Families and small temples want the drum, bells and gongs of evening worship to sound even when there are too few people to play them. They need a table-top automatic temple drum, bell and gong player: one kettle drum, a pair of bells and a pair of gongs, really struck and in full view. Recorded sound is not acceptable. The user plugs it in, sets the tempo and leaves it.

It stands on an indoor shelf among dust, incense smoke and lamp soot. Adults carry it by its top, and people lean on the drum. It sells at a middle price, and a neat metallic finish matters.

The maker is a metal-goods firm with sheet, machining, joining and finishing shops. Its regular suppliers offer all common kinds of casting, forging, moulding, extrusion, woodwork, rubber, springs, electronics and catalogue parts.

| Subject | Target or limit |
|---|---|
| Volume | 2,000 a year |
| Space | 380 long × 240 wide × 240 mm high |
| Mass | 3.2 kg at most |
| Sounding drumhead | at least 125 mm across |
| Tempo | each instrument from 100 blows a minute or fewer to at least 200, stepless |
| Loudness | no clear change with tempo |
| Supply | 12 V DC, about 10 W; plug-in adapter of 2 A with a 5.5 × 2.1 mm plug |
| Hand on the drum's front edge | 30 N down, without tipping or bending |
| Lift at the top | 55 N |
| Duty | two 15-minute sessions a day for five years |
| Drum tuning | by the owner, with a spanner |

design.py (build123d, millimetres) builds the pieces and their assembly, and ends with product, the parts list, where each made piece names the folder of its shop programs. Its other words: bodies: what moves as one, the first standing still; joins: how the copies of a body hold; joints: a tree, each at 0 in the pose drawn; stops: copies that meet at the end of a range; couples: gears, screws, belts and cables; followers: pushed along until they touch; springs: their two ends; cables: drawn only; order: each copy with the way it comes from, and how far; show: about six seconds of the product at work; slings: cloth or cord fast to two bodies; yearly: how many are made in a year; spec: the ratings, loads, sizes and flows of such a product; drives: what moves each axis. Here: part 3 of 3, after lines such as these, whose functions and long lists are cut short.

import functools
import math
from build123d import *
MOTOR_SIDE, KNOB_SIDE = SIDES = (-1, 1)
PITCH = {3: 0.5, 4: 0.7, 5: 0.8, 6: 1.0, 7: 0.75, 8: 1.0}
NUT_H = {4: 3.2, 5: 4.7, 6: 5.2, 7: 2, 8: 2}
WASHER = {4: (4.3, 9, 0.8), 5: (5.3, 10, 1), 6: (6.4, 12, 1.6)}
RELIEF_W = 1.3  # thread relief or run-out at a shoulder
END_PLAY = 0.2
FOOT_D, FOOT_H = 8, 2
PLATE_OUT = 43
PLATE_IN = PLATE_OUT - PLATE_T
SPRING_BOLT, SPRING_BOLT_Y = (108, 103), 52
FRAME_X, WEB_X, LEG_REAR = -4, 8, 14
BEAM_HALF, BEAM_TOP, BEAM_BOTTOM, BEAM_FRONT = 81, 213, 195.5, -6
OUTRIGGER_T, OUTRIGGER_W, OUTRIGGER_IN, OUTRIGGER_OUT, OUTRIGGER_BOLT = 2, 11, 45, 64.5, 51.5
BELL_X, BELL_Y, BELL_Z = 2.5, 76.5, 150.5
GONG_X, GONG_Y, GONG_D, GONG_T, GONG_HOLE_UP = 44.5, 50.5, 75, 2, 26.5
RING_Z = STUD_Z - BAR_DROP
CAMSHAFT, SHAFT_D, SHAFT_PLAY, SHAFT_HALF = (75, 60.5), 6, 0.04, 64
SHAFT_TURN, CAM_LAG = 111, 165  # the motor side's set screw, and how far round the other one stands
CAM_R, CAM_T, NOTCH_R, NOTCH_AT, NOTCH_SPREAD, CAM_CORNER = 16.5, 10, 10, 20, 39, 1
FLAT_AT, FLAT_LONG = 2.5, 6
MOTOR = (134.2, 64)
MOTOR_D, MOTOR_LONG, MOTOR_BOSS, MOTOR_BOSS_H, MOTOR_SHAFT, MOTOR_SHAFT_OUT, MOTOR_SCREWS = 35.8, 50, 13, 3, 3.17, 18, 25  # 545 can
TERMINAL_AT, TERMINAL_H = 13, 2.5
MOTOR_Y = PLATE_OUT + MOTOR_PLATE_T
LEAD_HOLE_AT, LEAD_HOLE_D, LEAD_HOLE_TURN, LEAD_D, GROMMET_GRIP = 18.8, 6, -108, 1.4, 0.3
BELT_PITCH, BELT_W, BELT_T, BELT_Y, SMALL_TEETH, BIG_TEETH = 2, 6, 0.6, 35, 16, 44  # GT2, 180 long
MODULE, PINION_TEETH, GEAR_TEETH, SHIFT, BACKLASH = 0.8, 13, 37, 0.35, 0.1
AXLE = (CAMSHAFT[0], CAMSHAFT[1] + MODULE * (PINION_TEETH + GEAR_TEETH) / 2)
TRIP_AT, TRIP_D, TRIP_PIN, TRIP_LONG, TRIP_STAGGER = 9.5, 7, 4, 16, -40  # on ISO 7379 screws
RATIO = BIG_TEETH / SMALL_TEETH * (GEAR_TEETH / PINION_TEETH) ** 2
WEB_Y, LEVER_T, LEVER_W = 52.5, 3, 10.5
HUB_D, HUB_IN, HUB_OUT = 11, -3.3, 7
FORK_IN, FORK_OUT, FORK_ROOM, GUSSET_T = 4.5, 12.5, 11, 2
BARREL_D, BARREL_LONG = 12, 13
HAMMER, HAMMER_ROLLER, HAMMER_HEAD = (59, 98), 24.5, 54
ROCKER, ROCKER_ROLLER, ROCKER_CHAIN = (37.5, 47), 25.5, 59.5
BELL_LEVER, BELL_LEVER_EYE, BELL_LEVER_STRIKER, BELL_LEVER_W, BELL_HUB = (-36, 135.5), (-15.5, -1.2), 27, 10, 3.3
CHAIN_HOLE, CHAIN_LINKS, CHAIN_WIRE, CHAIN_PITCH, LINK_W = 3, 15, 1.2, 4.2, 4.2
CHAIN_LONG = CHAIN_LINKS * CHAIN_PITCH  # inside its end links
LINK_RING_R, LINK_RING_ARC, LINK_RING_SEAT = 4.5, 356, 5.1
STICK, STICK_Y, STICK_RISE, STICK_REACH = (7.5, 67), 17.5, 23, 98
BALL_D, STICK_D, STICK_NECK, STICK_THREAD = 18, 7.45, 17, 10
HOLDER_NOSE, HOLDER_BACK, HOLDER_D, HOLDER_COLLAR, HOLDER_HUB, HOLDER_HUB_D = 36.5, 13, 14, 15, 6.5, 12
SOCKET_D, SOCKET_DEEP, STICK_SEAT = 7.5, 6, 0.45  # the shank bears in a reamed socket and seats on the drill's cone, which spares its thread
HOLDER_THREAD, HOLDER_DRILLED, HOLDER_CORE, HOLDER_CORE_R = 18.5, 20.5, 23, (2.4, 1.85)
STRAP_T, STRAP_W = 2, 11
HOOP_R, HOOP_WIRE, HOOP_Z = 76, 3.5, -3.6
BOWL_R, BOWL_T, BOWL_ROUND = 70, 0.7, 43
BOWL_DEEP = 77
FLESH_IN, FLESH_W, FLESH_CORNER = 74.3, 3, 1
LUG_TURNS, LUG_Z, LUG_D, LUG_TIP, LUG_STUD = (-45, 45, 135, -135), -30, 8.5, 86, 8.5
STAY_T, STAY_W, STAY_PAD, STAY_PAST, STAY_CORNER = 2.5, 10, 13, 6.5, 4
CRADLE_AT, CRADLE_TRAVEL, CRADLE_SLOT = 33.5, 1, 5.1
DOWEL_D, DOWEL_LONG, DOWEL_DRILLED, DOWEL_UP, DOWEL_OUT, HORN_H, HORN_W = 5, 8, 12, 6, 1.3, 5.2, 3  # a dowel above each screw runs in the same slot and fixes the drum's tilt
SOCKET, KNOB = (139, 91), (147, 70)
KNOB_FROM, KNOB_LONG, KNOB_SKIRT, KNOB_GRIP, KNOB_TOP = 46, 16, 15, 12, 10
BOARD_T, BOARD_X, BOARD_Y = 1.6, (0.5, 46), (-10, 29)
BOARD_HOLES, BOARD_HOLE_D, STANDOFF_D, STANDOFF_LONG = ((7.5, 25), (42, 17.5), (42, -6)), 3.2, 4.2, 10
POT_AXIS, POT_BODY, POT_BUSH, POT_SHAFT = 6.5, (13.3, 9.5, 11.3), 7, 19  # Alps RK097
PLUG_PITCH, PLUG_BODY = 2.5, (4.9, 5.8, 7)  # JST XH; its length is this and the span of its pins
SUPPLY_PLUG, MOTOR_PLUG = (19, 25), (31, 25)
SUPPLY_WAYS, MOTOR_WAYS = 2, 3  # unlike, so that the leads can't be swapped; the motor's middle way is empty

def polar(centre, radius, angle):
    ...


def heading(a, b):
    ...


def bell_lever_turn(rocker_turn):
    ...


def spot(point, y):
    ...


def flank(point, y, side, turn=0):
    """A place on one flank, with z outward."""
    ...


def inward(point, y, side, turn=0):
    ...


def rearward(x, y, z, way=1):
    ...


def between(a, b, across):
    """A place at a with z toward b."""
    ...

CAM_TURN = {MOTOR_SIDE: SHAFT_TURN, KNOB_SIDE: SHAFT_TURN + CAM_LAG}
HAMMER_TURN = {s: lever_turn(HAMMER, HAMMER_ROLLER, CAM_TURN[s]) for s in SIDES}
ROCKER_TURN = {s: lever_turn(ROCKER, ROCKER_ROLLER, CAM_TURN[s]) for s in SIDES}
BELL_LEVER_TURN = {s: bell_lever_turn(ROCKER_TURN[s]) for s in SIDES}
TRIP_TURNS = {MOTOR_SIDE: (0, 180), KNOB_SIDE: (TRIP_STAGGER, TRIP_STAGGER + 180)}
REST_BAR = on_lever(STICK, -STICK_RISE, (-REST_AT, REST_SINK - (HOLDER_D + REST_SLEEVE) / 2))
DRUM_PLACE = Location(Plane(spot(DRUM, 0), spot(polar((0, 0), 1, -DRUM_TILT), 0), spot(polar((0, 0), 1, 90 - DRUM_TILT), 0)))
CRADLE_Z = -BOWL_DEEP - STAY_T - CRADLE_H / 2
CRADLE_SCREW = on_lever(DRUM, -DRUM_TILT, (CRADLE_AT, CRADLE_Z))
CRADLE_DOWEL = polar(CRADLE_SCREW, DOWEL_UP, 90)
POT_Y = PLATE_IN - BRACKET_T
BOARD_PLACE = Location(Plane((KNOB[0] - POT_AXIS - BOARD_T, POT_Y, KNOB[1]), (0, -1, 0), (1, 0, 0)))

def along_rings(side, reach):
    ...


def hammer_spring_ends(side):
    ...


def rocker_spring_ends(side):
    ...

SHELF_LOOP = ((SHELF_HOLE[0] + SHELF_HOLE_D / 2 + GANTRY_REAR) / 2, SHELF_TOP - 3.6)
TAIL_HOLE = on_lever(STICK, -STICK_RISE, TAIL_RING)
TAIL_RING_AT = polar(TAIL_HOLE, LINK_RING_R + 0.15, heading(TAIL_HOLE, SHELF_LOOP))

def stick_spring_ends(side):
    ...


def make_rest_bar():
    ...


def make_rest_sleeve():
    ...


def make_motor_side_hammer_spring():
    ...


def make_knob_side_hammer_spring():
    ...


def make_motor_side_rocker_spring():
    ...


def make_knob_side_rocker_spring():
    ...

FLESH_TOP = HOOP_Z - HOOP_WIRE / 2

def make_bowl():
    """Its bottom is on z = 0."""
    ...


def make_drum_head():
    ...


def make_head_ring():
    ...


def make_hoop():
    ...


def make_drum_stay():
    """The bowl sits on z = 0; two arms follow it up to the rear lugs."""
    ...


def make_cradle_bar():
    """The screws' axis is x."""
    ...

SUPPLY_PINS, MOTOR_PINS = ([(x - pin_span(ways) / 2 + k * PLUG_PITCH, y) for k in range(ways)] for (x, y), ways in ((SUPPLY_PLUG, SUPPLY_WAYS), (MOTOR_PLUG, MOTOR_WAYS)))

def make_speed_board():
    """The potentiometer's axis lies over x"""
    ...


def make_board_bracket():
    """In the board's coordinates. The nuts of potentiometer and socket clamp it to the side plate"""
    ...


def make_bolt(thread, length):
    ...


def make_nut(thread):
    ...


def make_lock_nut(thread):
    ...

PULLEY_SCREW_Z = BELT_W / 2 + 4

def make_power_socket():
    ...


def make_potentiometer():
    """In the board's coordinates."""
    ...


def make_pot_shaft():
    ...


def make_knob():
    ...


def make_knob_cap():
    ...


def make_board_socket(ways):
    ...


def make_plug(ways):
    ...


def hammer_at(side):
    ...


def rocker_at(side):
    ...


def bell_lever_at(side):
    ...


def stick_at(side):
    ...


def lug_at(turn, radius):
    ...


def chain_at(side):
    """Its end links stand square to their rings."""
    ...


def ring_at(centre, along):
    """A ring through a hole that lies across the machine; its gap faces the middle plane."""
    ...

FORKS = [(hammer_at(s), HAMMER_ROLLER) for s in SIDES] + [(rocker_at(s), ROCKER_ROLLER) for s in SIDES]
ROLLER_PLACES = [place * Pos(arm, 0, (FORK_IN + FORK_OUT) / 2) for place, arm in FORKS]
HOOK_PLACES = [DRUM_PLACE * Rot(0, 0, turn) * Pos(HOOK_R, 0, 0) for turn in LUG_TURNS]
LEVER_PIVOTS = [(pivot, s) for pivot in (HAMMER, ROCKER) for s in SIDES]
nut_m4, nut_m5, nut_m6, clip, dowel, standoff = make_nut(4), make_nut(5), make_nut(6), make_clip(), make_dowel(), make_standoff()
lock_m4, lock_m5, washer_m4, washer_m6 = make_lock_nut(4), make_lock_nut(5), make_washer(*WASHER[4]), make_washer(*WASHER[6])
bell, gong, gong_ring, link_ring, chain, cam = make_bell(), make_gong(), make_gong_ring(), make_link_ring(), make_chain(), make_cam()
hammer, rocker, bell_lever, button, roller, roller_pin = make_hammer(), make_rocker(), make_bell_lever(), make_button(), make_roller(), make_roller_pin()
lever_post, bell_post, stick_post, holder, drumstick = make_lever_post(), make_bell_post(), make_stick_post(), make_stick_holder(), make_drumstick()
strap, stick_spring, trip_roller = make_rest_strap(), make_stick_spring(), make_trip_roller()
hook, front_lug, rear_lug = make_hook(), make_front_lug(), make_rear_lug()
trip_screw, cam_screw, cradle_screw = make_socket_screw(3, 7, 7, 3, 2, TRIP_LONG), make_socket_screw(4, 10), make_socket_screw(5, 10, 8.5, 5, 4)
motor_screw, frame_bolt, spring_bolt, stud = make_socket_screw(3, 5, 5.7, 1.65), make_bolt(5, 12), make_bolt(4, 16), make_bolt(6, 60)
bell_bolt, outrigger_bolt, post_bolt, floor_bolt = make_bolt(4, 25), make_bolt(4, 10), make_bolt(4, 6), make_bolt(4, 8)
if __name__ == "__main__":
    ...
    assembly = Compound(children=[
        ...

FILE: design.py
        *[flank(CAMSHAFT, SHAFT_HALF - CAM_T / 2, s, CAM_TURN[s]) * Location((FLAT_AT + 10, 0, 0), (0, 90, 0)) * cam_screw for s in SIDES],  # Cam screw
        *[flank(p, PLATE_OUT, s) * lever_post for p, s in LEVER_PIVOTS],  # Lever post
        *[inward(HAMMER, PLATE_IN, s) * washer_m4 for s in SIDES],  # Post washer
        *[inward(p, PLATE_IN - (STRAP_T if p == ROCKER else WASHER[4][2]), s) * lock_m4 for p, s in LEVER_PIVOTS],  # Post nut
        *[flank(p, WEB_Y + HUB_OUT + END_PLAY + 0.05, s, 0 if p == ROCKER else -90) * clip for p, s in LEVER_PIVOTS],  # Lever clip
        *[hammer_at(s) * hammer for s in SIDES],  # Hammer
        *[rocker_at(s) * rocker for s in SIDES],  # Rocker
        *[place * roller for place in ROLLER_PLACES],  # Roller
        *[place * Pos(arm, 0, FORK_OUT + LEVER_T) * roller_pin for place, arm in FORKS],  # Roller pin
        *[bell_lever_at(s) * bell_lever for s in SIDES],  # Bell lever
        *[hammer_at(s) * Location((-HAMMER_HEAD, s * BARREL_LONG / 2, 0), (-s * 90, 0, 0)) * button for s in SIDES],  # Button
        *[bell_lever_at(s) * Location((BELL_LEVER_STRIKER, BARREL_LONG / 2, 0), (-90, 0, 0)) * button for s in SIDES],  # Button
        *[flank(BELL_LEVER, OUTRIGGER_OUT, s) * bell_post for s in SIDES],  # Bell post
        *[inward(BELL_LEVER, OUTRIGGER_OUT - OUTRIGGER_T, s) * post_bolt for s in SIDES],  # Post bolt
        *[flank(BELL_LEVER, BELL_Y + BELL_HUB + END_PLAY + 0.05, s, -90) * clip for s in SIDES],  # Bell clip
        *[chain_at(s) * chain for s in SIDES],  # Chain
        *[ring_at(centre, centre - hole) * link_ring for s in SIDES for centre, hole in zip(along_rings(s, LINK_RING_SEAT), along_rings(s, 0))],  # Link ring
        *[ring_at(spot(TAIL_RING_AT, s * STICK_Y), spot(SHELF_LOOP, 0) - spot(TAIL_HOLE, 0)) * link_ring for s in SIDES],  # Link ring
        *[flank(SPRING_BOLT, SPRING_BOLT_Y, s) * spring_bolt for s in SIDES],  # Spring bolt
        *[place(SPRING_BOLT, y, s) * nut_m4 for place, y in ((flank, PLATE_OUT), (inward, PLATE_IN)) for s in SIDES],  # Spring nut
        between(*hammer_spring_ends(MOTOR_SIDE), (0, 0, 1)) * make_motor_side_hammer_spring(),  # Motor side hammer spring-1
        between(*hammer_spring_ends(KNOB_SIDE), (0, 0, 1)) * make_knob_side_hammer_spring(),  # Knob side hammer spring-1
        between(*rocker_spring_ends(MOTOR_SIDE), (0, 1, 0)) * make_motor_side_rocker_spring(),  # Motor side rocker spring-1
        between(*rocker_spring_ends(KNOB_SIDE), (0, 1, 0)) * make_knob_side_rocker_spring(),  # Knob side rocker spring-1
        *[between(*stick_spring_ends(s), (1, 0, 0)) * stick_spring for s in SIDES],  # Stick spring
        *[inward(STICK, PLATE_IN - STRAP_T, s) * stick_post for s in SIDES],  # Stick post
        *[inward(STICK, STICK_Y - HOLDER_HUB - END_PLAY - 0.05, s, -90) * clip for s in SIDES],  # Stick clip
        *[stick_at(s) * holder for s in SIDES],  # Stick holder
        *[stick_at(s) * Location((SOCKET_DEEP - HOLDER_NOSE, 0, 0), (0, -90, 0)) * drumstick for s in SIDES],  # Drumstick
        *[flank(STICK, -s * (PLATE_IN - STRAP_T / 2) - STRAP_T / 2, MOTOR_SIDE) * strap for s in SIDES],  # Rest strap
        inward(REST_BAR, PLATE_IN - STRAP_T, MOTOR_SIDE) * make_rest_bar(),  # Rest bar-1
        inward(REST_BAR, 0, MOTOR_SIDE) * make_rest_sleeve(),  # Rest sleeve-1
        *[flank(REST_BAR, PLATE_IN, s) * nut_m4 for s in SIDES],  # Rest nut
        DRUM_PLACE * Pos(0, 0, -BOWL_DEEP) * make_bowl(),  # Bowl-1
        DRUM_PLACE * make_drum_head(),  # Drum head-1
        DRUM_PLACE * Pos(0, 0, FLESH_TOP - FLESH_W / 2) * make_head_ring(),  # Head ring-1
        DRUM_PLACE * Pos(0, 0, HOOP_Z) * make_hoop(),  # Hoop-1
        *[lug_at(turn, BOWL_R + STAY_T) * rear_lug for turn in LUG_TURNS[:2]],  # Rear lug
        *[lug_at(turn, BOWL_R) * front_lug for turn in LUG_TURNS[2:]],  # Front lug
        *[lug_at(turn, BOWL_R - BOWL_T - 0.1) * Rot(180, 0, 0) * lock_m5 for turn in LUG_TURNS],  # Lug nut
        *[place * hook for place in HOOK_PLACES],  # Hook
        *[place * Location((0, 0, LUG_Z - LUG_D / 2), (180, 0, 30)) * nut_m5 for place in HOOK_PLACES],  # Hook nut
        DRUM_PLACE * Pos(0, 0, -BOWL_DEEP) * make_drum_stay(),  # Drum stay-1
        DRUM_PLACE * Location((0, 0, -BOWL_DEEP - STAY_T), (180, 0, 0)) * make_bolt(6, 12),  # Drum bolt-1
        DRUM_PLACE * Pos(0, 0, BOWL_T - BOWL_DEEP) * make_lock_nut(6),  # Drum nut-1
        DRUM_PLACE * rearward(CRADLE_AT, 0, CRADLE_Z) * make_cradle_bar(),  # Cradle bar-1
        *[inward(CRADLE_DOWEL, PLATE_IN + DOWEL_OUT, s) * dowel for s in SIDES],  # Cradle dowel
        *[flank(CRADLE_SCREW, PLATE_OUT, s) * cradle_screw for s in SIDES],  # Cradle screw
        flank(SOCKET, PLATE_OUT, KNOB_SIDE) * make_power_socket(),  # Power socket-1
        inward(SOCKET, POT_Y, KNOB_SIDE) * make_nut(8),  # Socket nut-1
        BOARD_PLACE * make_board_bracket(),  # Board bracket-1
        *[BOARD_PLACE * Pos(x, y, -STANDOFF_LONG) * standoff for x, y in BOARD_HOLES],  # Standoff
        *[BOARD_PLACE * Pos(x, y, BOARD_T) * motor_screw for x, y in BOARD_HOLES],  # Board screw
        BOARD_PLACE * make_speed_board(),  # Speed board-1
        BOARD_PLACE * make_potentiometer(),  # Potentiometer-1
        flank(KNOB, POT_Y, KNOB_SIDE) * make_pot_shaft(),  # Potentiometer shaft-1
        flank(KNOB, PLATE_OUT, KNOB_SIDE) * make_nut(7),  # Potentiometer nut-1
        flank(KNOB, KNOB_FROM, KNOB_SIDE) * make_knob(),  # Knob-1
        flank(KNOB, KNOB_FROM + KNOB_LONG, KNOB_SIDE) * make_knob_cap(),  # Knob cap-1
        BOARD_PLACE * Pos(*SUPPLY_PLUG, BOARD_T) * make_board_socket(SUPPLY_WAYS),  # Board socket-1
        BOARD_PLACE * Pos(*SUPPLY_PLUG, BOARD_T + PLUG_BODY[2]) * make_plug(SUPPLY_WAYS),  # Plug-1
        BOARD_PLACE * Pos(*MOTOR_PLUG, BOARD_T) * make_board_socket(MOTOR_WAYS),  # Motor socket-1
        BOARD_PLACE * Pos(*MOTOR_PLUG, BOARD_T + PLUG_BODY[2]) * make_plug(MOTOR_WAYS),  # Motor plug-1
    ])


GOLD = "#c9a35c paint"


def made(material, finish=GOLD, **more):
    return {"material": material, "finish": finish, **more}


def bought(name, finish=GOLD, **more):
    return {"bought": name, "finish": finish, **more}


def thread(male, diameter, start, end):
    return {"male": male, "d": diameter, "pitch": PITCH[diameter], "from": list(start), "to": list(end)}


SHEET, PLATE, BAR, SPRING_STEEL = "steel DC01", "mild steel S235", "free-cutting steel 11SMnPb30", "spring steel"
MOTOR_NAME = "brushed DC motor 545, 12 V 7 W, 2700 rpm at 25 mN m, with solder tags, 100 nF suppressor and thermal protector"
POT_NAME = "potentiometer Alps RK097 100k with 3 A switch"
PIECES = {
    "Motor side plate": made(PLATE), "Knob side plate": made(PLATE), "Cover": made(SHEET), "Floor": made(SHEET), "Motor plate": made(SHEET), "Motor flange": made(SHEET), "Motor cap": made(SHEET),
    "Front tie rod": made(BAR), "Rear tie rod": made(BAR), "Rest bar": made(BAR), "Rest strap": made(SHEET), "Rest sleeve": made("rubber NBR", "#b8955a rubber"),
    "Gantry": made("aluminium A380"), "Outrigger": made(PLATE), "Gong damper": made("rubber NR", "#b99a5c fabric"),
    "Bell": made("brass CC754S", "polished brass"), "Gong": made("brass C260", "polished brass"), "Gong bar": made(SHEET, "#b39a58 paint"), "Gong ring": made("brass C260", "brass"),
    "Camshaft": made("steel C45", "yellow zinc steel"), "Cam": made(BAR), "Gear axle": made(BAR, "zinc steel"), "Main gear": made(BAR, "blackened steel"),
    "Pulley pinion": made("PA6", "#e8e2cf plastic"), "Cluster gear": made("acetal (POM)", "white plastic"), "Trip roller": made("acetal (POM)", "white plastic"),
    "Gear spacer": made("acetal (POM)", "white plastic"),
    "Hammer": made("zinc"), "Rocker": made("zinc"), "Bell lever": made("zinc"), "Roller": made("PA6", "#c9a35c plastic"),
    "Roller pin": made("cold-heading steel C10C"), "Button": made("cold-heading steel C10C"), "Link ring": made(SPRING_STEEL),
    "Lever post": made(BAR), "Bell post": made(BAR), "Stick post": made(BAR),
    "Stick holder": made("zinc", threads=[thread(False, 6, (SOCKET_DEEP + STICK_SEAT - HOLDER_NOSE, 0, 0), (HOLDER_THREAD - HOLDER_NOSE, 0, 0))]),
    "Drumstick": made("aluminium 6061-T6", threads=[thread(True, 6, (0, 0, -STICK_SEAT - RELIEF_W), (0, 0, -STICK_THREAD))]),
    "Motor side hammer spring": made(SPRING_STEEL), "Knob side hammer spring": made(SPRING_STEEL), "Stick spring": made(SPRING_STEEL),
    "Motor side rocker spring": made(SPRING_STEEL), "Knob side rocker spring": made(SPRING_STEEL),
    "Bowl": made("stainless steel 304", "stainless steel"), "Drum head": made("PET", "#efe8d2 plastic"), "Head ring": made("aluminium 5052-H32", "aluminium"),
    "Hoop": made(PLATE, "zinc steel"), "Hook": made(PLATE, "zinc steel"), "Front lug": made(BAR, "zinc steel"), "Rear lug": made(BAR, "zinc steel"),
    "Drum stay": made(PLATE), "Cradle bar": made(PLATE), "Speed board": made("FR4", "green plastic"), "Board bracket": made("aluminium 5052-H32", "aluminium"),
    "Motor": bought(MOTOR_NAME, "zinc steel", material="steel", grams=155, threads=[thread(False, 3, (0, y, 0), (0, y, -5)) for y in (-MOTOR_SCREWS / 2, MOTOR_SCREWS / 2)]),
    "Motor shaft": bought(MOTOR_NAME, "steel", material="steel", grams=5),
    "Motor pulley": bought("GT2 pulley 16 teeth, bore 3.17", "aluminium", material="aluminium", grams=3, threads=[thread(False, 3, (MOTOR_SHAFT / 2, 0, PULLEY_SCREW_Z), (MOTOR_BOSS / 2, 0, PULLEY_SCREW_Z))]),
    "Belt": bought("timing belt GT2 180 x 6", "black rubber", material="rubber", grams=2),
    "Bush": bought("sintered bronze flanged bush 6x10x6, ISO 2795", "bronze", material="sintered bronze", grams=3),
    "Trip screw": bought("shoulder screw ISO 7379 4x16 M3", "blackened steel", material="steel", grams=3, threads=[thread(True, 3, (0, 0, 0), (0, 0, -7))]),

    "Chain": bought(f"welded link chain, wire {CHAIN_WIRE}, pitch {CHAIN_PITCH}, {CHAIN_LINKS} links, {CHAIN_LONG:.0f} mm inside its ends", material="steel", grams=2),
    "Cover rivet": bought("blind rivet ISO 15977 3.2x6", material="aluminium", grams=0.3, set=True),
    "Damper rivet": bought("blind rivet ISO 15977 3.2x10", material="aluminium", grams=0.3, set=True),
    "Power socket": bought("DC panel socket 5.5x2.1, 3 A, M8x1 with a 15 mm bezel", material="PA6", grams=3, threads=[thread(True, 8, (0, 0, 0), (0, 0, -8))]),
    "Socket nut": bought("panel nut M8x1", "zinc steel", material="steel", grams=1, threads=[thread(False, 8, (0, 0, 0), (0, 0, NUT_H[8]))]),
    "Potentiometer": bought(POT_NAME, "green plastic", material="zinc", grams=5, threads=[thread(True, 7, (0, 0, BOARD_T + POT_AXIS), (-POT_BUSH, 0, BOARD_T + POT_AXIS))]),
    "Potentiometer shaft": bought(POT_NAME, "aluminium", material="aluminium", grams=1.5),
    "Potentiometer nut": bought("panel nut M7x0.75", "zinc steel", material="steel", grams=1, threads=[thread(False, 7, (0, 0, 0), (0, 0, NUT_H[7]))]),
    "Knob": bought("control knob 15 mm for a 6 mm knurled shaft, with cap", "black plastic", material="ABS", grams=1.5),
    "Knob cap": bought("control knob 15 mm for a 6 mm knurled shaft, with cap", "#1464d2 plastic", material="ABS", grams=0.1),
    "Board socket": bought("header JST B2B-XH-A, 3 A", "white plastic", material="PA6", grams=0.3),
    "Plug": bought("keyed plug JST XHP-2, 3 A", "white plastic", material="PA6", grams=0.2),
    "Motor socket": bought("header JST B3B-XH-A, 3 A", "white plastic", material="PA6", grams=0.4),
    "Motor plug": bought("keyed plug JST XHP-3, 3 A", "white plastic", material="PA6", grams=0.3),
    "Grommet": bought("push-in grommet for a 6 mm hole", "black rubber", material="rubber NBR", grams=0.1),
    "Foot": bought(f"FOOT {FOOT_D}x{FOOT_H}", "black rubber"), "Gear pin": bought("slotted spring pin ISO 8752 2x10", "blackened steel", material="spring steel", grams=0.2),
    **{name: bought("ISO7380 M3x5", "zinc steel") for name in ("Motor screw", "Board screw")},
    "Standoff": bought(f"STANDOFF M3x{STANDOFF_LONG}", "zinc steel"), "Cradle dowel": bought(f"ISO2338 {DOWEL_D}x{DOWEL_LONG}", "blackened steel"),
    "Slot washer": bought("wide washer ISO 7093 M5", material="steel", grams=1.5), "Stud washer": bought("ISO7089 M6"), "Outrigger washer": bought("ISO7089 M4"),
    "Pulley screw": bought("ISO4026 M3x4", "blackened steel"), "Cam screw": bought("ISO4026 M4x10", "blackened steel"),
    "Cradle screw": bought("ISO4762 M5x10", "blackened steel"), "Frame bolt": bought("ISO4017 M5x12"), "Spring bolt": bought("ISO4017 M4x16"),
    "Outrigger bolt": bought("ISO4017 M4x10"), "Post bolt": bought("ISO4017 M4x6"), "Floor bolt": bought("ISO4017 M4x8"), "Gong stud": bought("ISO4017 M6x60"), "Tie washer": bought("ISO7089 M5"),
    "Bell bolt": bought("ISO4017 M4x25", "zinc steel"), "Drum bolt": bought("ISO4017 M6x12", "zinc steel"),
    **{name: bought("ISO4032 M4") for name in ("Outrigger nut", "Axle nut", "Spring nut", "Rest nut", "Floor nut")},
    "Bell nut": bought("ISO4032 M4", "zinc steel"), "Hook nut": bought("ISO4032 M5", "zinc steel"),
    "Frame nut": bought("ISO7040 M5"), "Lug nut": bought("ISO7040 M5", "zinc steel"),
    "Post nut": bought("ISO10511 M4", "zinc steel"), "Post washer": bought("ISO7089 M4", "zinc steel"), "Drum nut": bought("ISO7040 M6", "zinc steel"),
    "Tie nut": bought("ISO4032 M5"), "Stud nut": bought("ISO4032 M6"),
    **{name: bought("DIN6799 4") for name in ("Axle clip", "Lever clip", "Bell clip", "Stick clip")}, "Cluster clip": bought("DIN6799 5"),
}
for name, piece in PIECES.items():
    if "bought" not in piece:
        piece["folder"] = name.lower().replace(" ", "_")

ACROSS = [0, -1, 0]
FRONT, REAR, ABOVE, BELOW = [-1, 0, 0], [1, 0, 0], [0, 0, 1], [0, 0, -1]
FLANKS = ((1, MOTOR_SIDE, "motor side"), (2, KNOB_SIDE, "knob side"))
HAMMER_BACK, HAMMER_STRIKE, ROCKER_BACK, ROCKER_STRIKE, STICK_LIFT = -104.5, -86.4, -20.2, -3.5, -15
GONG_SWING = [-2.2, 7.5]  # from the damper to the hammer; the rings swing in their bar as well
BELL_LEVER_BACK, BELL_LEVER_STRIKE = bell_lever_turn(ROCKER_BACK), bell_lever_turn(ROCKER_STRIKE)
CHAIN_RATIO = round((BELL_LEVER_STRIKE - BELL_LEVER_BACK) / (ROCKER_STRIKE - ROCKER_BACK), 2)


def copies(name, *numbers):
    return [f"{name}-{n}" for n in numbers]


def hinge(name, on, point, y, **more):
    return {"name": name, "type": "hinge", "on": on, "moves": name, "at": list(spot(point, y)), "axis": ACROSS, **more}


def swing(drawn, back, strike):
    return [round(back - drawn, 1), round(strike - drawn, 1)]


def put(names, way=None, travel=30, **more):
    step = {"put": [names] if isinstance(names, str) else names, **more}
    return step if way is None else {**step, "from": list(way), "travel": travel}


def unit(name, steps, way, travel):
    """Built aside, then put in as one."""
    return [{"group": name, "steps": steps}, put("@" + name, way, travel)]


def toward(turn):
    return spot(polar((0, 0), 1, turn), 0)


def axis_of(place):
    return place.z_axis.direction


bodies = {
    "frame": [],
    "camshaft": ["Camshaft-1", "Main gear-1", "Gear pin-1", "Gear spacer-1", *copies("Trip screw", 1, 2, 3, 4), *copies("Cam", 1, 2), *copies("Cam screw", 1, 2)],
    "cluster gear": ["Cluster gear-1"], "pulley pinion": ["Pulley pinion-1"], "rotor": ["Motor shaft-1", "Motor pulley-1", "Pulley screw-1"],
    "tempo knob": ["Potentiometer shaft-1", "Knob-1", "Knob cap-1"],
}
# The camshaft turns in the positive sense only: a roller then drops into each notch and climbs out slowly.
joints = [
    hinge("camshaft", "frame", CAMSHAFT, 0), hinge("cluster gear", "frame", AXLE, 0), hinge("pulley pinion", "frame", CAMSHAFT, -BELT_Y), hinge("rotor", "frame", MOTOR, -BELT_Y),
    hinge("tempo knob", "frame", KNOB, KNOB_FROM, range=[-150, 150], holds_by=["Potentiometer-1", "Potentiometer shaft-1"]),  # off, then 41 to 120 rpm
]
joins = [
    ["Motor cap-1", "Motor flange-1", "weld"], ["Drum stay-1", "Cradle bar-1", "weld"], *[[nut, "Floor-1", "weld"] for nut in copies("Floor nut", 1, 2, 3, 4)], ["Drum head-1", "Head ring-1", "glue"], ["Rest sleeve-1", "Rest bar-1", "press"],
    ["Gear pin-1", "Camshaft-1", "press"], ["Grommet-1", "Motor plate-1", "press"], ["Potentiometer-1", "Speed board-1", "solder"], ["Knob-1", "Potentiometer shaft-1", "press"],
    *[[standoff, "Board bracket-1", "press"] for standoff in copies("Standoff", 1, 2, 3)],
    ["Board socket-1", "Speed board-1", "solder"], ["Motor socket-1", "Speed board-1", "solder"],
    ["Plug-1", "Board socket-1", "press"], ["Motor plug-1", "Motor socket-1", "press"],  # the plugs' friction latches
]
couples = [
    {"follows": "cluster gear", "drive": "camshaft", "ratio": -GEAR_TEETH / PINION_TEETH, "between": ["Cluster gear-1", "Main gear-1"]},
    {"follows": "pulley pinion", "drive": "cluster gear", "ratio": -GEAR_TEETH / PINION_TEETH, "between": ["Pulley pinion-1", "Cluster gear-1"]},
    {"follows": "rotor", "drive": "pulley pinion", "between": ["Motor pulley-1", "Pulley pinion-1"], "belt": "Belt-1"},
]
stops, slings, followers, springs = [], [], [], []
for n, s, side in FLANKS:
    plate, pair = f"{side.capitalize()} plate-1", (2 * n - 1, 2 * n)
    bodies |= {
        f"{side} hammer": [f"Hammer-{n}", f"Button-{n}", f"Roller pin-{n}"], f"{side} hammer roller": [f"Roller-{n}"],
        f"{side} rocker": [f"Rocker-{n}", f"Roller pin-{n + 2}", f"Link ring-{2 * n}", f"Chain-{n}"], f"{side} rocker roller": [f"Roller-{n + 2}"],
        f"{side} bell lever": [f"Bell lever-{n}", f"Button-{n + 2}", f"Link ring-{2 * n - 1}"],
        f"{side} stick": [f"Stick holder-{n}", f"Drumstick-{n}", f"Link ring-{n + 4}"], f"{side} gong": [f"Gong-{n}", *copies("Gong ring", *pair)],
        **{f"trip roller {k}": [f"Trip roller-{k}"] for k in pair},
    }
    joints += [
        hinge(f"{side} hammer", "frame", HAMMER, s * WEB_Y, range=swing(HAMMER_TURN[s], HAMMER_BACK, HAMMER_STRIKE)),
        hinge(f"{side} hammer roller", f"{side} hammer", polar(HAMMER, HAMMER_ROLLER, HAMMER_TURN[s]), ROLLER_PLACES[n - 1].position.Y),
        hinge(f"{side} rocker", "frame", ROCKER, s * WEB_Y, range=swing(ROCKER_TURN[s], ROCKER_BACK, ROCKER_STRIKE)),
        hinge(f"{side} rocker roller", f"{side} rocker", polar(ROCKER, ROCKER_ROLLER, ROCKER_TURN[s]), ROLLER_PLACES[n + 1].position.Y),
        hinge(f"{side} bell lever", "frame", BELL_LEVER, s * BELL_Y, range=swing(BELL_LEVER_TURN[s], BELL_LEVER_BACK, BELL_LEVER_STRIKE)),
        hinge(f"{side} stick", "frame", STICK, s * STICK_Y, range=[STICK_LIFT, 0]),
        hinge(f"{side} gong", "frame", (GONG_X, RING_Z), s * GONG_Y, range=GONG_SWING),
        *[hinge(f"trip roller {k}", "camshaft", polar(CAMSHAFT, TRIP_AT, SHAFT_TURN + turn), s * STICK_Y) for k, turn in zip(pair, TRIP_TURNS[s])],
    ]
    joins += [
        [f"Bush-{n}", plate, "press"], *[[foot, plate, "glue"] for foot in copies("Foot", *pair)],
        [f"Roller pin-{n}", f"Hammer-{n}", "press"], [f"Roller pin-{n + 2}", f"Rocker-{n}", "press"],
        [f"Button-{n}", f"Hammer-{n}", "press"], [f"Button-{n + 2}", f"Bell lever-{n}", "press"],
        *[[ring, f"Chain-{n}", "linked"] for ring in copies("Link ring", *pair)], [f"Link ring-{n + 4}", f"Stick holder-{n}", "linked"],
        [f"Link ring-{2 * n - 1}", f"Bell lever-{n}", "linked"], [f"Link ring-{2 * n}", f"Rocker-{n}", "linked"],
        [f"Gong damper-{n}", plate, "glue"], [f"Stick post-{n}", f"Rest strap-{n}", "press"], [f"Cradle dowel-{n}", "Cradle bar-1", "press"],
        *[[ring, f"Gong-{n}", "linked"] for ring in copies("Gong ring", *pair)],
    ]
    # On this stop the ball rests 1.5 mm off the head. In the blow the stick sinks 2.4 degrees further, into sleeve and head,
    # and its shank then still clears the drum's rim by 1.3 mm
    stops += [{"joint": f"{side} stick", "at": 0, "between": [f"Stick holder-{n}", "Rest sleeve-1"]}]
    # The pull is the steel link chain on its two loose rings, and its ratio is a mean. The striker's weight keeps it taut;
    # it goes slack as the striker flies the last 1.3 mm into the bell
    slings += [[f"Chain-{n}", f"{side} rocker", f"{side} bell lever"]]
    couples += [{"follows": f"{side} bell lever", "drive": f"{side} rocker", "ratio": CHAIN_RATIO, "cable": True}]
    # The hammer goes 1.3 mm past the gong's face, which takes 1.7 degrees of its swing; it meets the damper at 2.2, so it is never pinched.
    followers += [
        {"joint": f"{side} hammer", "between": [f"Roller-{n}", f"Cam-{n}"], "toward": 1},
        {"joint": f"{side} gong", "between": [f"Gong-{n}", f"Button-{n}"], "pushed": True},
        {"joint": f"{side} rocker", "between": [f"Roller-{n + 2}", f"Cam-{n}"], "toward": 1},
        {"joint": f"{side} stick", "between": [f"Stick holder-{n}", *copies("Trip roller", *pair)], "toward": 1},
    ]
    for copy, lever, ends in ((f"{side.capitalize()} hammer spring-1", "hammer", hammer_spring_ends), (f"{side.capitalize()} rocker spring-1", "rocker", rocker_spring_ends), (f"Stick spring-{n}", "stick", stick_spring_ends)):
        springs += [{"copy": copy, "from": ["frame", list(ends(s)[0])], "to": [f"{side} {lever}", list(ends(s)[1])]}]


def plate_steps(n, s, side):
    """A side plate with what stands on it."""
    out, inside = [0, s, 0], [0, -s, 0]
    return [
        put(f"{side.capitalize()} plate-1"), put(f"Bush-{n}", inside), put(copies("Lever post", n, n + 2), out),
        *unit(f"{side} strap", [put(f"Rest strap-{n}"), put(f"Stick post-{n}", inside, 10)], inside, 30),
        put(f"Post washer-{n}", inside), put(copies("Post nut", n, n + 2), inside),
        *unit(f"{side} spring post", [put(f"Spring bolt-{n}"), put(f"Spring nut-{n}", inside)], out, 30), put(f"Spring nut-{n + 2}", inside),
        put(f"Gong damper-{n}", out), put(f"Damper rivet-{n}", out), put(copies("Foot", 2 * n - 1, 2 * n), BELOW),
    ]


def stick_steps(n, s, side):
    """A stick goes on its post while the housing is still open."""
    steps = [put(f"Stick holder-{n}"), put(f"Drumstick-{n}", toward(180 - STICK_RISE)), put(f"Link ring-{n + 4}", in_place="opened")]
    return [*unit(f"{side} stick", steps, [0, -s, 0], 100), put(f"Stick clip-{n}", ABOVE, 50)]


def flank_steps(n, s, side):
    """Cam, levers, springs, chain and bell of one flank."""
    out, inside = [0, s, 0], [0, -s, 0]
    hammer = [put(f"Hammer-{n}"), put(f"Roller-{n}", toward(HAMMER_TURN[s])), put(f"Roller pin-{n}", out), put(f"Button-{n}", toward(HAMMER_TURN[s] - 90))]
    rocker = [put(f"Rocker-{n}"), put(f"Roller-{n + 2}", toward(ROCKER_TURN[s])), put(f"Roller pin-{n + 2}", out)]
    outrigger = [put(f"Outrigger-{n}"), put(f"Bell post-{n}", out), put(f"Post bolt-{n}", inside)]
    return [
        *unit(f"{side} outrigger", outrigger, FRONT, 40), put(f"Outrigger washer-{n}", FRONT), put(f"Outrigger bolt-{n}", FRONT), put(f"Outrigger nut-{n}", REAR, 12),
        put(f"Cam-{n}", out), put(f"Cam screw-{n}", toward(CAM_TURN[s]), 16),
        *unit(f"{side} hammer", hammer, out, 40), put(f"Lever clip-{n}", ABOVE, 8), *unit(f"{side} rocker", rocker, out, 40), put(f"Lever clip-{n + 2}", FRONT, 8),
        put(f"{side.capitalize()} hammer spring-1", ABOVE), put(f"{side.capitalize()} rocker spring-1", out),
        *unit(f"{side} bell lever", [put(f"Bell lever-{n}"), put(f"Button-{n + 2}", toward(BELL_LEVER_TURN[s] + 90))], out, 30), put(f"Bell clip-{n}", ABOVE, 8),
        put(f"Chain-{n}", out), put(copies("Link ring", 2 * n - 1, 2 * n), in_place="opened"),
        put(f"Bell-{n}", out, 70), put(f"Bell bolt-{n}", REAR), put(f"Bell nut-{n}", FRONT),
    ]


TO_MOTOR, TO_KNOB, DRUM_UP = [0, MOTOR_SIDE, 0], [0, KNOB_SIDE, 0], axis_of(DRUM_PLACE)
LUG_WAYS = [axis_of(lug_at(turn, BOWL_R)) for turn in LUG_TURNS]
# Screws, drumsticks and plain nuts go in with medium thread locker, except the hooks' nuts, which tune the drum and are held by its pull.
# The seats of the cradle, the straps and the dampers are masked from the paint. The head's film is primed and bedded round its ring in epoxy.
# The motor's leads are threaded bare end first through the grommet, soldered on and taped along the can, before the motor goes in.
# Settings, all from outside: the motor cap swings on the lower tie rod to tighten the belt, the stud nuts bring the gongs to the hammers,
# the outriggers slide to set the bell strikers' gap, and the drum slides in the rails' slots to set the sticks' gap.
# With the floor off, plugs and pulley are reached from below. For a new belt, the levers are unhooked, the motor side's cam
# comes off, the gear's pin is pressed out and the camshaft is drawn toward the knob side; the frame stays together.
order = [
    *plate_steps(*FLANKS[0]),
    put(["Front tie rod-1", *copies("Rear tie rod", 1, 2)], TO_KNOB), put("Tie nut-1", TO_MOTOR),
    *unit("motor", [
        put("Motor plate-1"), put("Grommet-1", TO_KNOB), put(["Motor-1", "Motor shaft-1"], TO_MOTOR), put(copies("Motor screw", 1, 2), TO_KNOB),
        put("Motor pulley-1", TO_KNOB), put("Pulley screw-1", ABOVE),
        *unit("motor cap", [put("Motor flange-1"), put("Motor cap-1", TO_MOTOR)], TO_MOTOR, 70),
    ], TO_MOTOR, 40),
    put(["Tie washer-1", "Slot washer-1"], TO_MOTOR), put(copies("Tie nut", 2, 3), TO_MOTOR),
    # The loose belt goes over the motor pulley first; the pulley pinion then slides into it with its open side ahead.
    put("Camshaft-1", TO_KNOB), put("Belt-1", in_place="wound"), put("Pulley pinion-1", TO_KNOB, 110),
    *unit("axle", [put("Gear axle-1"), put("Axle clip-1", ABOVE, 8)], TO_KNOB, 110), put("Axle nut-1", TO_MOTOR), put("Cluster gear-1", TO_KNOB, 90),
    *stick_steps(*FLANKS[0]),
    *unit("main gear", [
        put("Main gear-1"), put(copies("Trip roller", 1, 2), TO_MOTOR), put(copies("Trip screw", 1, 2), TO_MOTOR), put(copies("Trip roller", 3, 4), TO_KNOB), put(copies("Trip screw", 3, 4), TO_KNOB),
    ], TO_KNOB, 100), put("Gear pin-1", toward(SHAFT_TURN + 180)), put("Gear spacer-1", TO_KNOB, 70), put("Cluster clip-1", ABOVE, 8),
    *unit("rest", [put("Rest bar-1"), put("Rest sleeve-1", TO_MOTOR, 90)], TO_KNOB, 30), put("Rest nut-1", TO_MOTOR),
    *unit("knob side plate", [
        *plate_steps(*FLANKS[1]), *stick_steps(*FLANKS[1]),
        *unit("speed control", [
            put("Board bracket-1"), put(copies("Standoff", 1, 2, 3), FRONT),
            *unit("speed board", [put("Speed board-1"), put(["Potentiometer-1", "Potentiometer shaft-1"], REAR), put(["Board socket-1", "Motor socket-1"], REAR)], TO_MOTOR, 50),
            put(copies("Board screw", 1, 2, 3), REAR),
        ], TO_MOTOR, 30),
        put("Potentiometer nut-1", TO_KNOB), put("Power socket-1", TO_KNOB), put("Socket nut-1", TO_MOTOR), put(["Knob-1", "Knob cap-1"], TO_KNOB),
    ], TO_KNOB, 60),
    put([*copies("Tie nut", 4, 5, 6), "Axle nut-2", "Rest nut-2"], TO_KNOB), put(["Plug-1", "Motor plug-1"], REAR),
    put("Gantry-1", ABOVE, 70), put(copies("Frame bolt", 1, 3), TO_MOTOR), put(copies("Frame bolt", 2, 4), TO_KNOB),
    *[put(f"Frame nut-{n}", path=[[0, -10 * s, 0], [25, 0, 0], [0, 0, 130]]) for n, s, _ in FLANKS],
    put(copies("Stick spring", 1, 2), REAR),
    *flank_steps(*FLANKS[0]), *flank_steps(*FLANKS[1]),
    put("Cover-1", REAR, 140), put(copies("Cover rivet", 1, 2), TO_MOTOR), put(copies("Cover rivet", 3, 4), TO_KNOB),
    *unit("floor", [put("Floor-1"), put(copies("Floor nut", 1, 2), TO_KNOB), put(copies("Floor nut", 3, 4), TO_MOTOR)], BELOW, 30),
    put(copies("Floor bolt", 1, 2), TO_MOTOR), put(copies("Floor bolt", 3, 4), TO_KNOB),
    put(copies("Stud washer", 1, 2), FRONT), put(copies("Gong stud", 1, 2), FRONT, 70), put(copies("Stud nut", 1, 2), REAR, 50), put(copies("Stud nut", 3, 4), REAR), put("Gong bar-1", REAR), put(copies("Stud nut", 5, 6), REAR),
    put("Gong-1", TO_MOTOR, 90), put("Gong-2", TO_KNOB, 90), put(copies("Gong ring", 1, 2, 3, 4), in_place="opened"),
    *unit("drum", [
        put("Drum stay-1"), put("Cradle bar-1", -DRUM_UP), put("Bowl-1", DRUM_UP, 90), put("Drum bolt-1", -DRUM_UP), put("Drum nut-1", DRUM_UP, 90),
        *[step for k, (lug, way) in enumerate(zip(copies("Rear lug", 1, 2) + copies("Front lug", 1, 2), LUG_WAYS), 1) for step in (put(lug, way), put(f"Lug nut-{k}", -way))],
        *unit("head", [put("Drum head-1"), put("Head ring-1", DRUM_UP)], DRUM_UP, 30), put("Hoop-1", DRUM_UP),
        put(copies("Hook", 1, 2, 3, 4), DRUM_UP, 50),
        put(copies("Hook nut", 1, 2, 3, 4), -DRUM_UP, 12),
    ], FRONT, 120),
    put("Cradle dowel-1", TO_MOTOR), put("Cradle dowel-2", TO_KNOB), put("Cradle screw-1", TO_MOTOR), put("Cradle screw-2", TO_KNOB),
]


def plug_way(pins, way):
    """Where a lead leaves the first or the last way of its plug, toward the rear."""
    return (BOARD_PLACE * Pos(*pins[-1 if way > 0 else 0], BOARD_T + PLUG_BODY[2] + 2.5)).position


def lead(way, *points):
    return {"d": LEAD_D, "finish": "red plastic" if way > 0 else "black plastic", "through": [["frame", list(point), list(direction)] for point, direction in points]}


def supply_lead(way):
    plug, bend = plug_way(SUPPLY_PINS, way), 3.3 * LEAD_D
    return lead(
        -way, (spot(SOCKET, PLATE_OUT - 13) + (0, 0, 2 * way), TO_MOTOR), ((SOCKET[0] + bend, plug.Y, SOCKET[1] + 2 * way), REAR),
        ((plug.X + bend, plug.Y, SOCKET[1] - 2 * bend), BELOW), (plug + (bend, 0, bend), BELOW), (plug, FRONT),
    )


def motor_lead(way):
    plug, bend, duct = plug_way(MOTOR_PINS, way), 3.3 * LEAD_D, polar(MOTOR, LEAD_HOLE_AT, LEAD_HOLE_TURN + 2.5 * way)
    back, terminal = -MOTOR_Y - MOTOR_LONG, polar(MOTOR, TERMINAL_AT, LEAD_HOLE_TURN + 90 * way)
    return lead(
        way, (plug, REAR), (plug + (bend, -bend, way), TO_MOTOR), ((plug.X + bend, POT_Y - BOARD_X[1], plug.Z + way), TO_MOTOR),
        (spot(duct, 5 - PLATE_IN), TO_MOTOR), (spot(duct, back + 2), TO_MOTOR),
        (spot(terminal, back - TERMINAL_H + 0.5), toward(heading(duct, terminal))),
    )


product = {
    "name": "Automatic temple drum, bell and gong player",
    "yearly": 2000,
    "pieces": PIECES, "bodies": bodies, "joins": joins, "joints": joints, "stops": stops, "couples": couples, "slings": slings, "followers": followers, "springs": springs,
    # 25 mN m rated and 70 mN m at the board's limit of 2 A, through the belt and two gear stages that pass 80% of it
    "drives": [{"joint": "camshaft", "by": ["Motor-1", "Motor shaft-1"], "rated": round(0.025 * RATIO * 0.8, 2), "peak": round(0.07 * RATIO * 0.8, 2), "speed": 720}],
    # Rail: 12 V, 2 A from the plug-in adapter through the power socket; two AWG 22 leads to the speed board's two-way plug, plus on way 1.
    # On the board: a resettable fuse of 1.1 A, the knob's switch, a diode against reversed supply, a 555 pulse-width timer and a 5.3 A MOSFET with its flyback diode.
    # A 0.3 ohm shunt and a transistor end each pulse at 2 A, at any setting of the knob, at the start and in a jam.
    # Motor: 0.3 A in play, 0.8 A rated, 2 A at most; two AWG 22 leads from the outer ways of the three-way plug, through the motor plate and along the can under its cap to the terminals.
    # There is no brake, encoder or sensor. The knob's switch stops the drive.
    "cables": [route(way) for route in (supply_lead, motor_lead) for way in (1, -1)],
    "order": order,
    "show": [{"move": {"tempo knob": -90}, "seconds": 0.7}, {"move": {"camshaft": 1800}, "seconds": 5.3, "steady": True}],
    "spec": {
        "size": [345, 210, BEAM_TOP], "grams": 2530, "volts": 12, "watts": 10,
        # A hand on the drum's front, and twice the weight where it is carried by the crossbar
        "loads": [
            {"on": "Hoop-1", "newtons": 30, "way": BELOW, "at": list((DRUM_PLACE * Pos(-HOOP_R, 0, HOOP_Z)).position)},
            {"on": "Gantry-1", "newtons": 55, "way": ABOVE, "at": [WEB_X, 0, BEAM_BOTTOM]},
        ],
    },
}
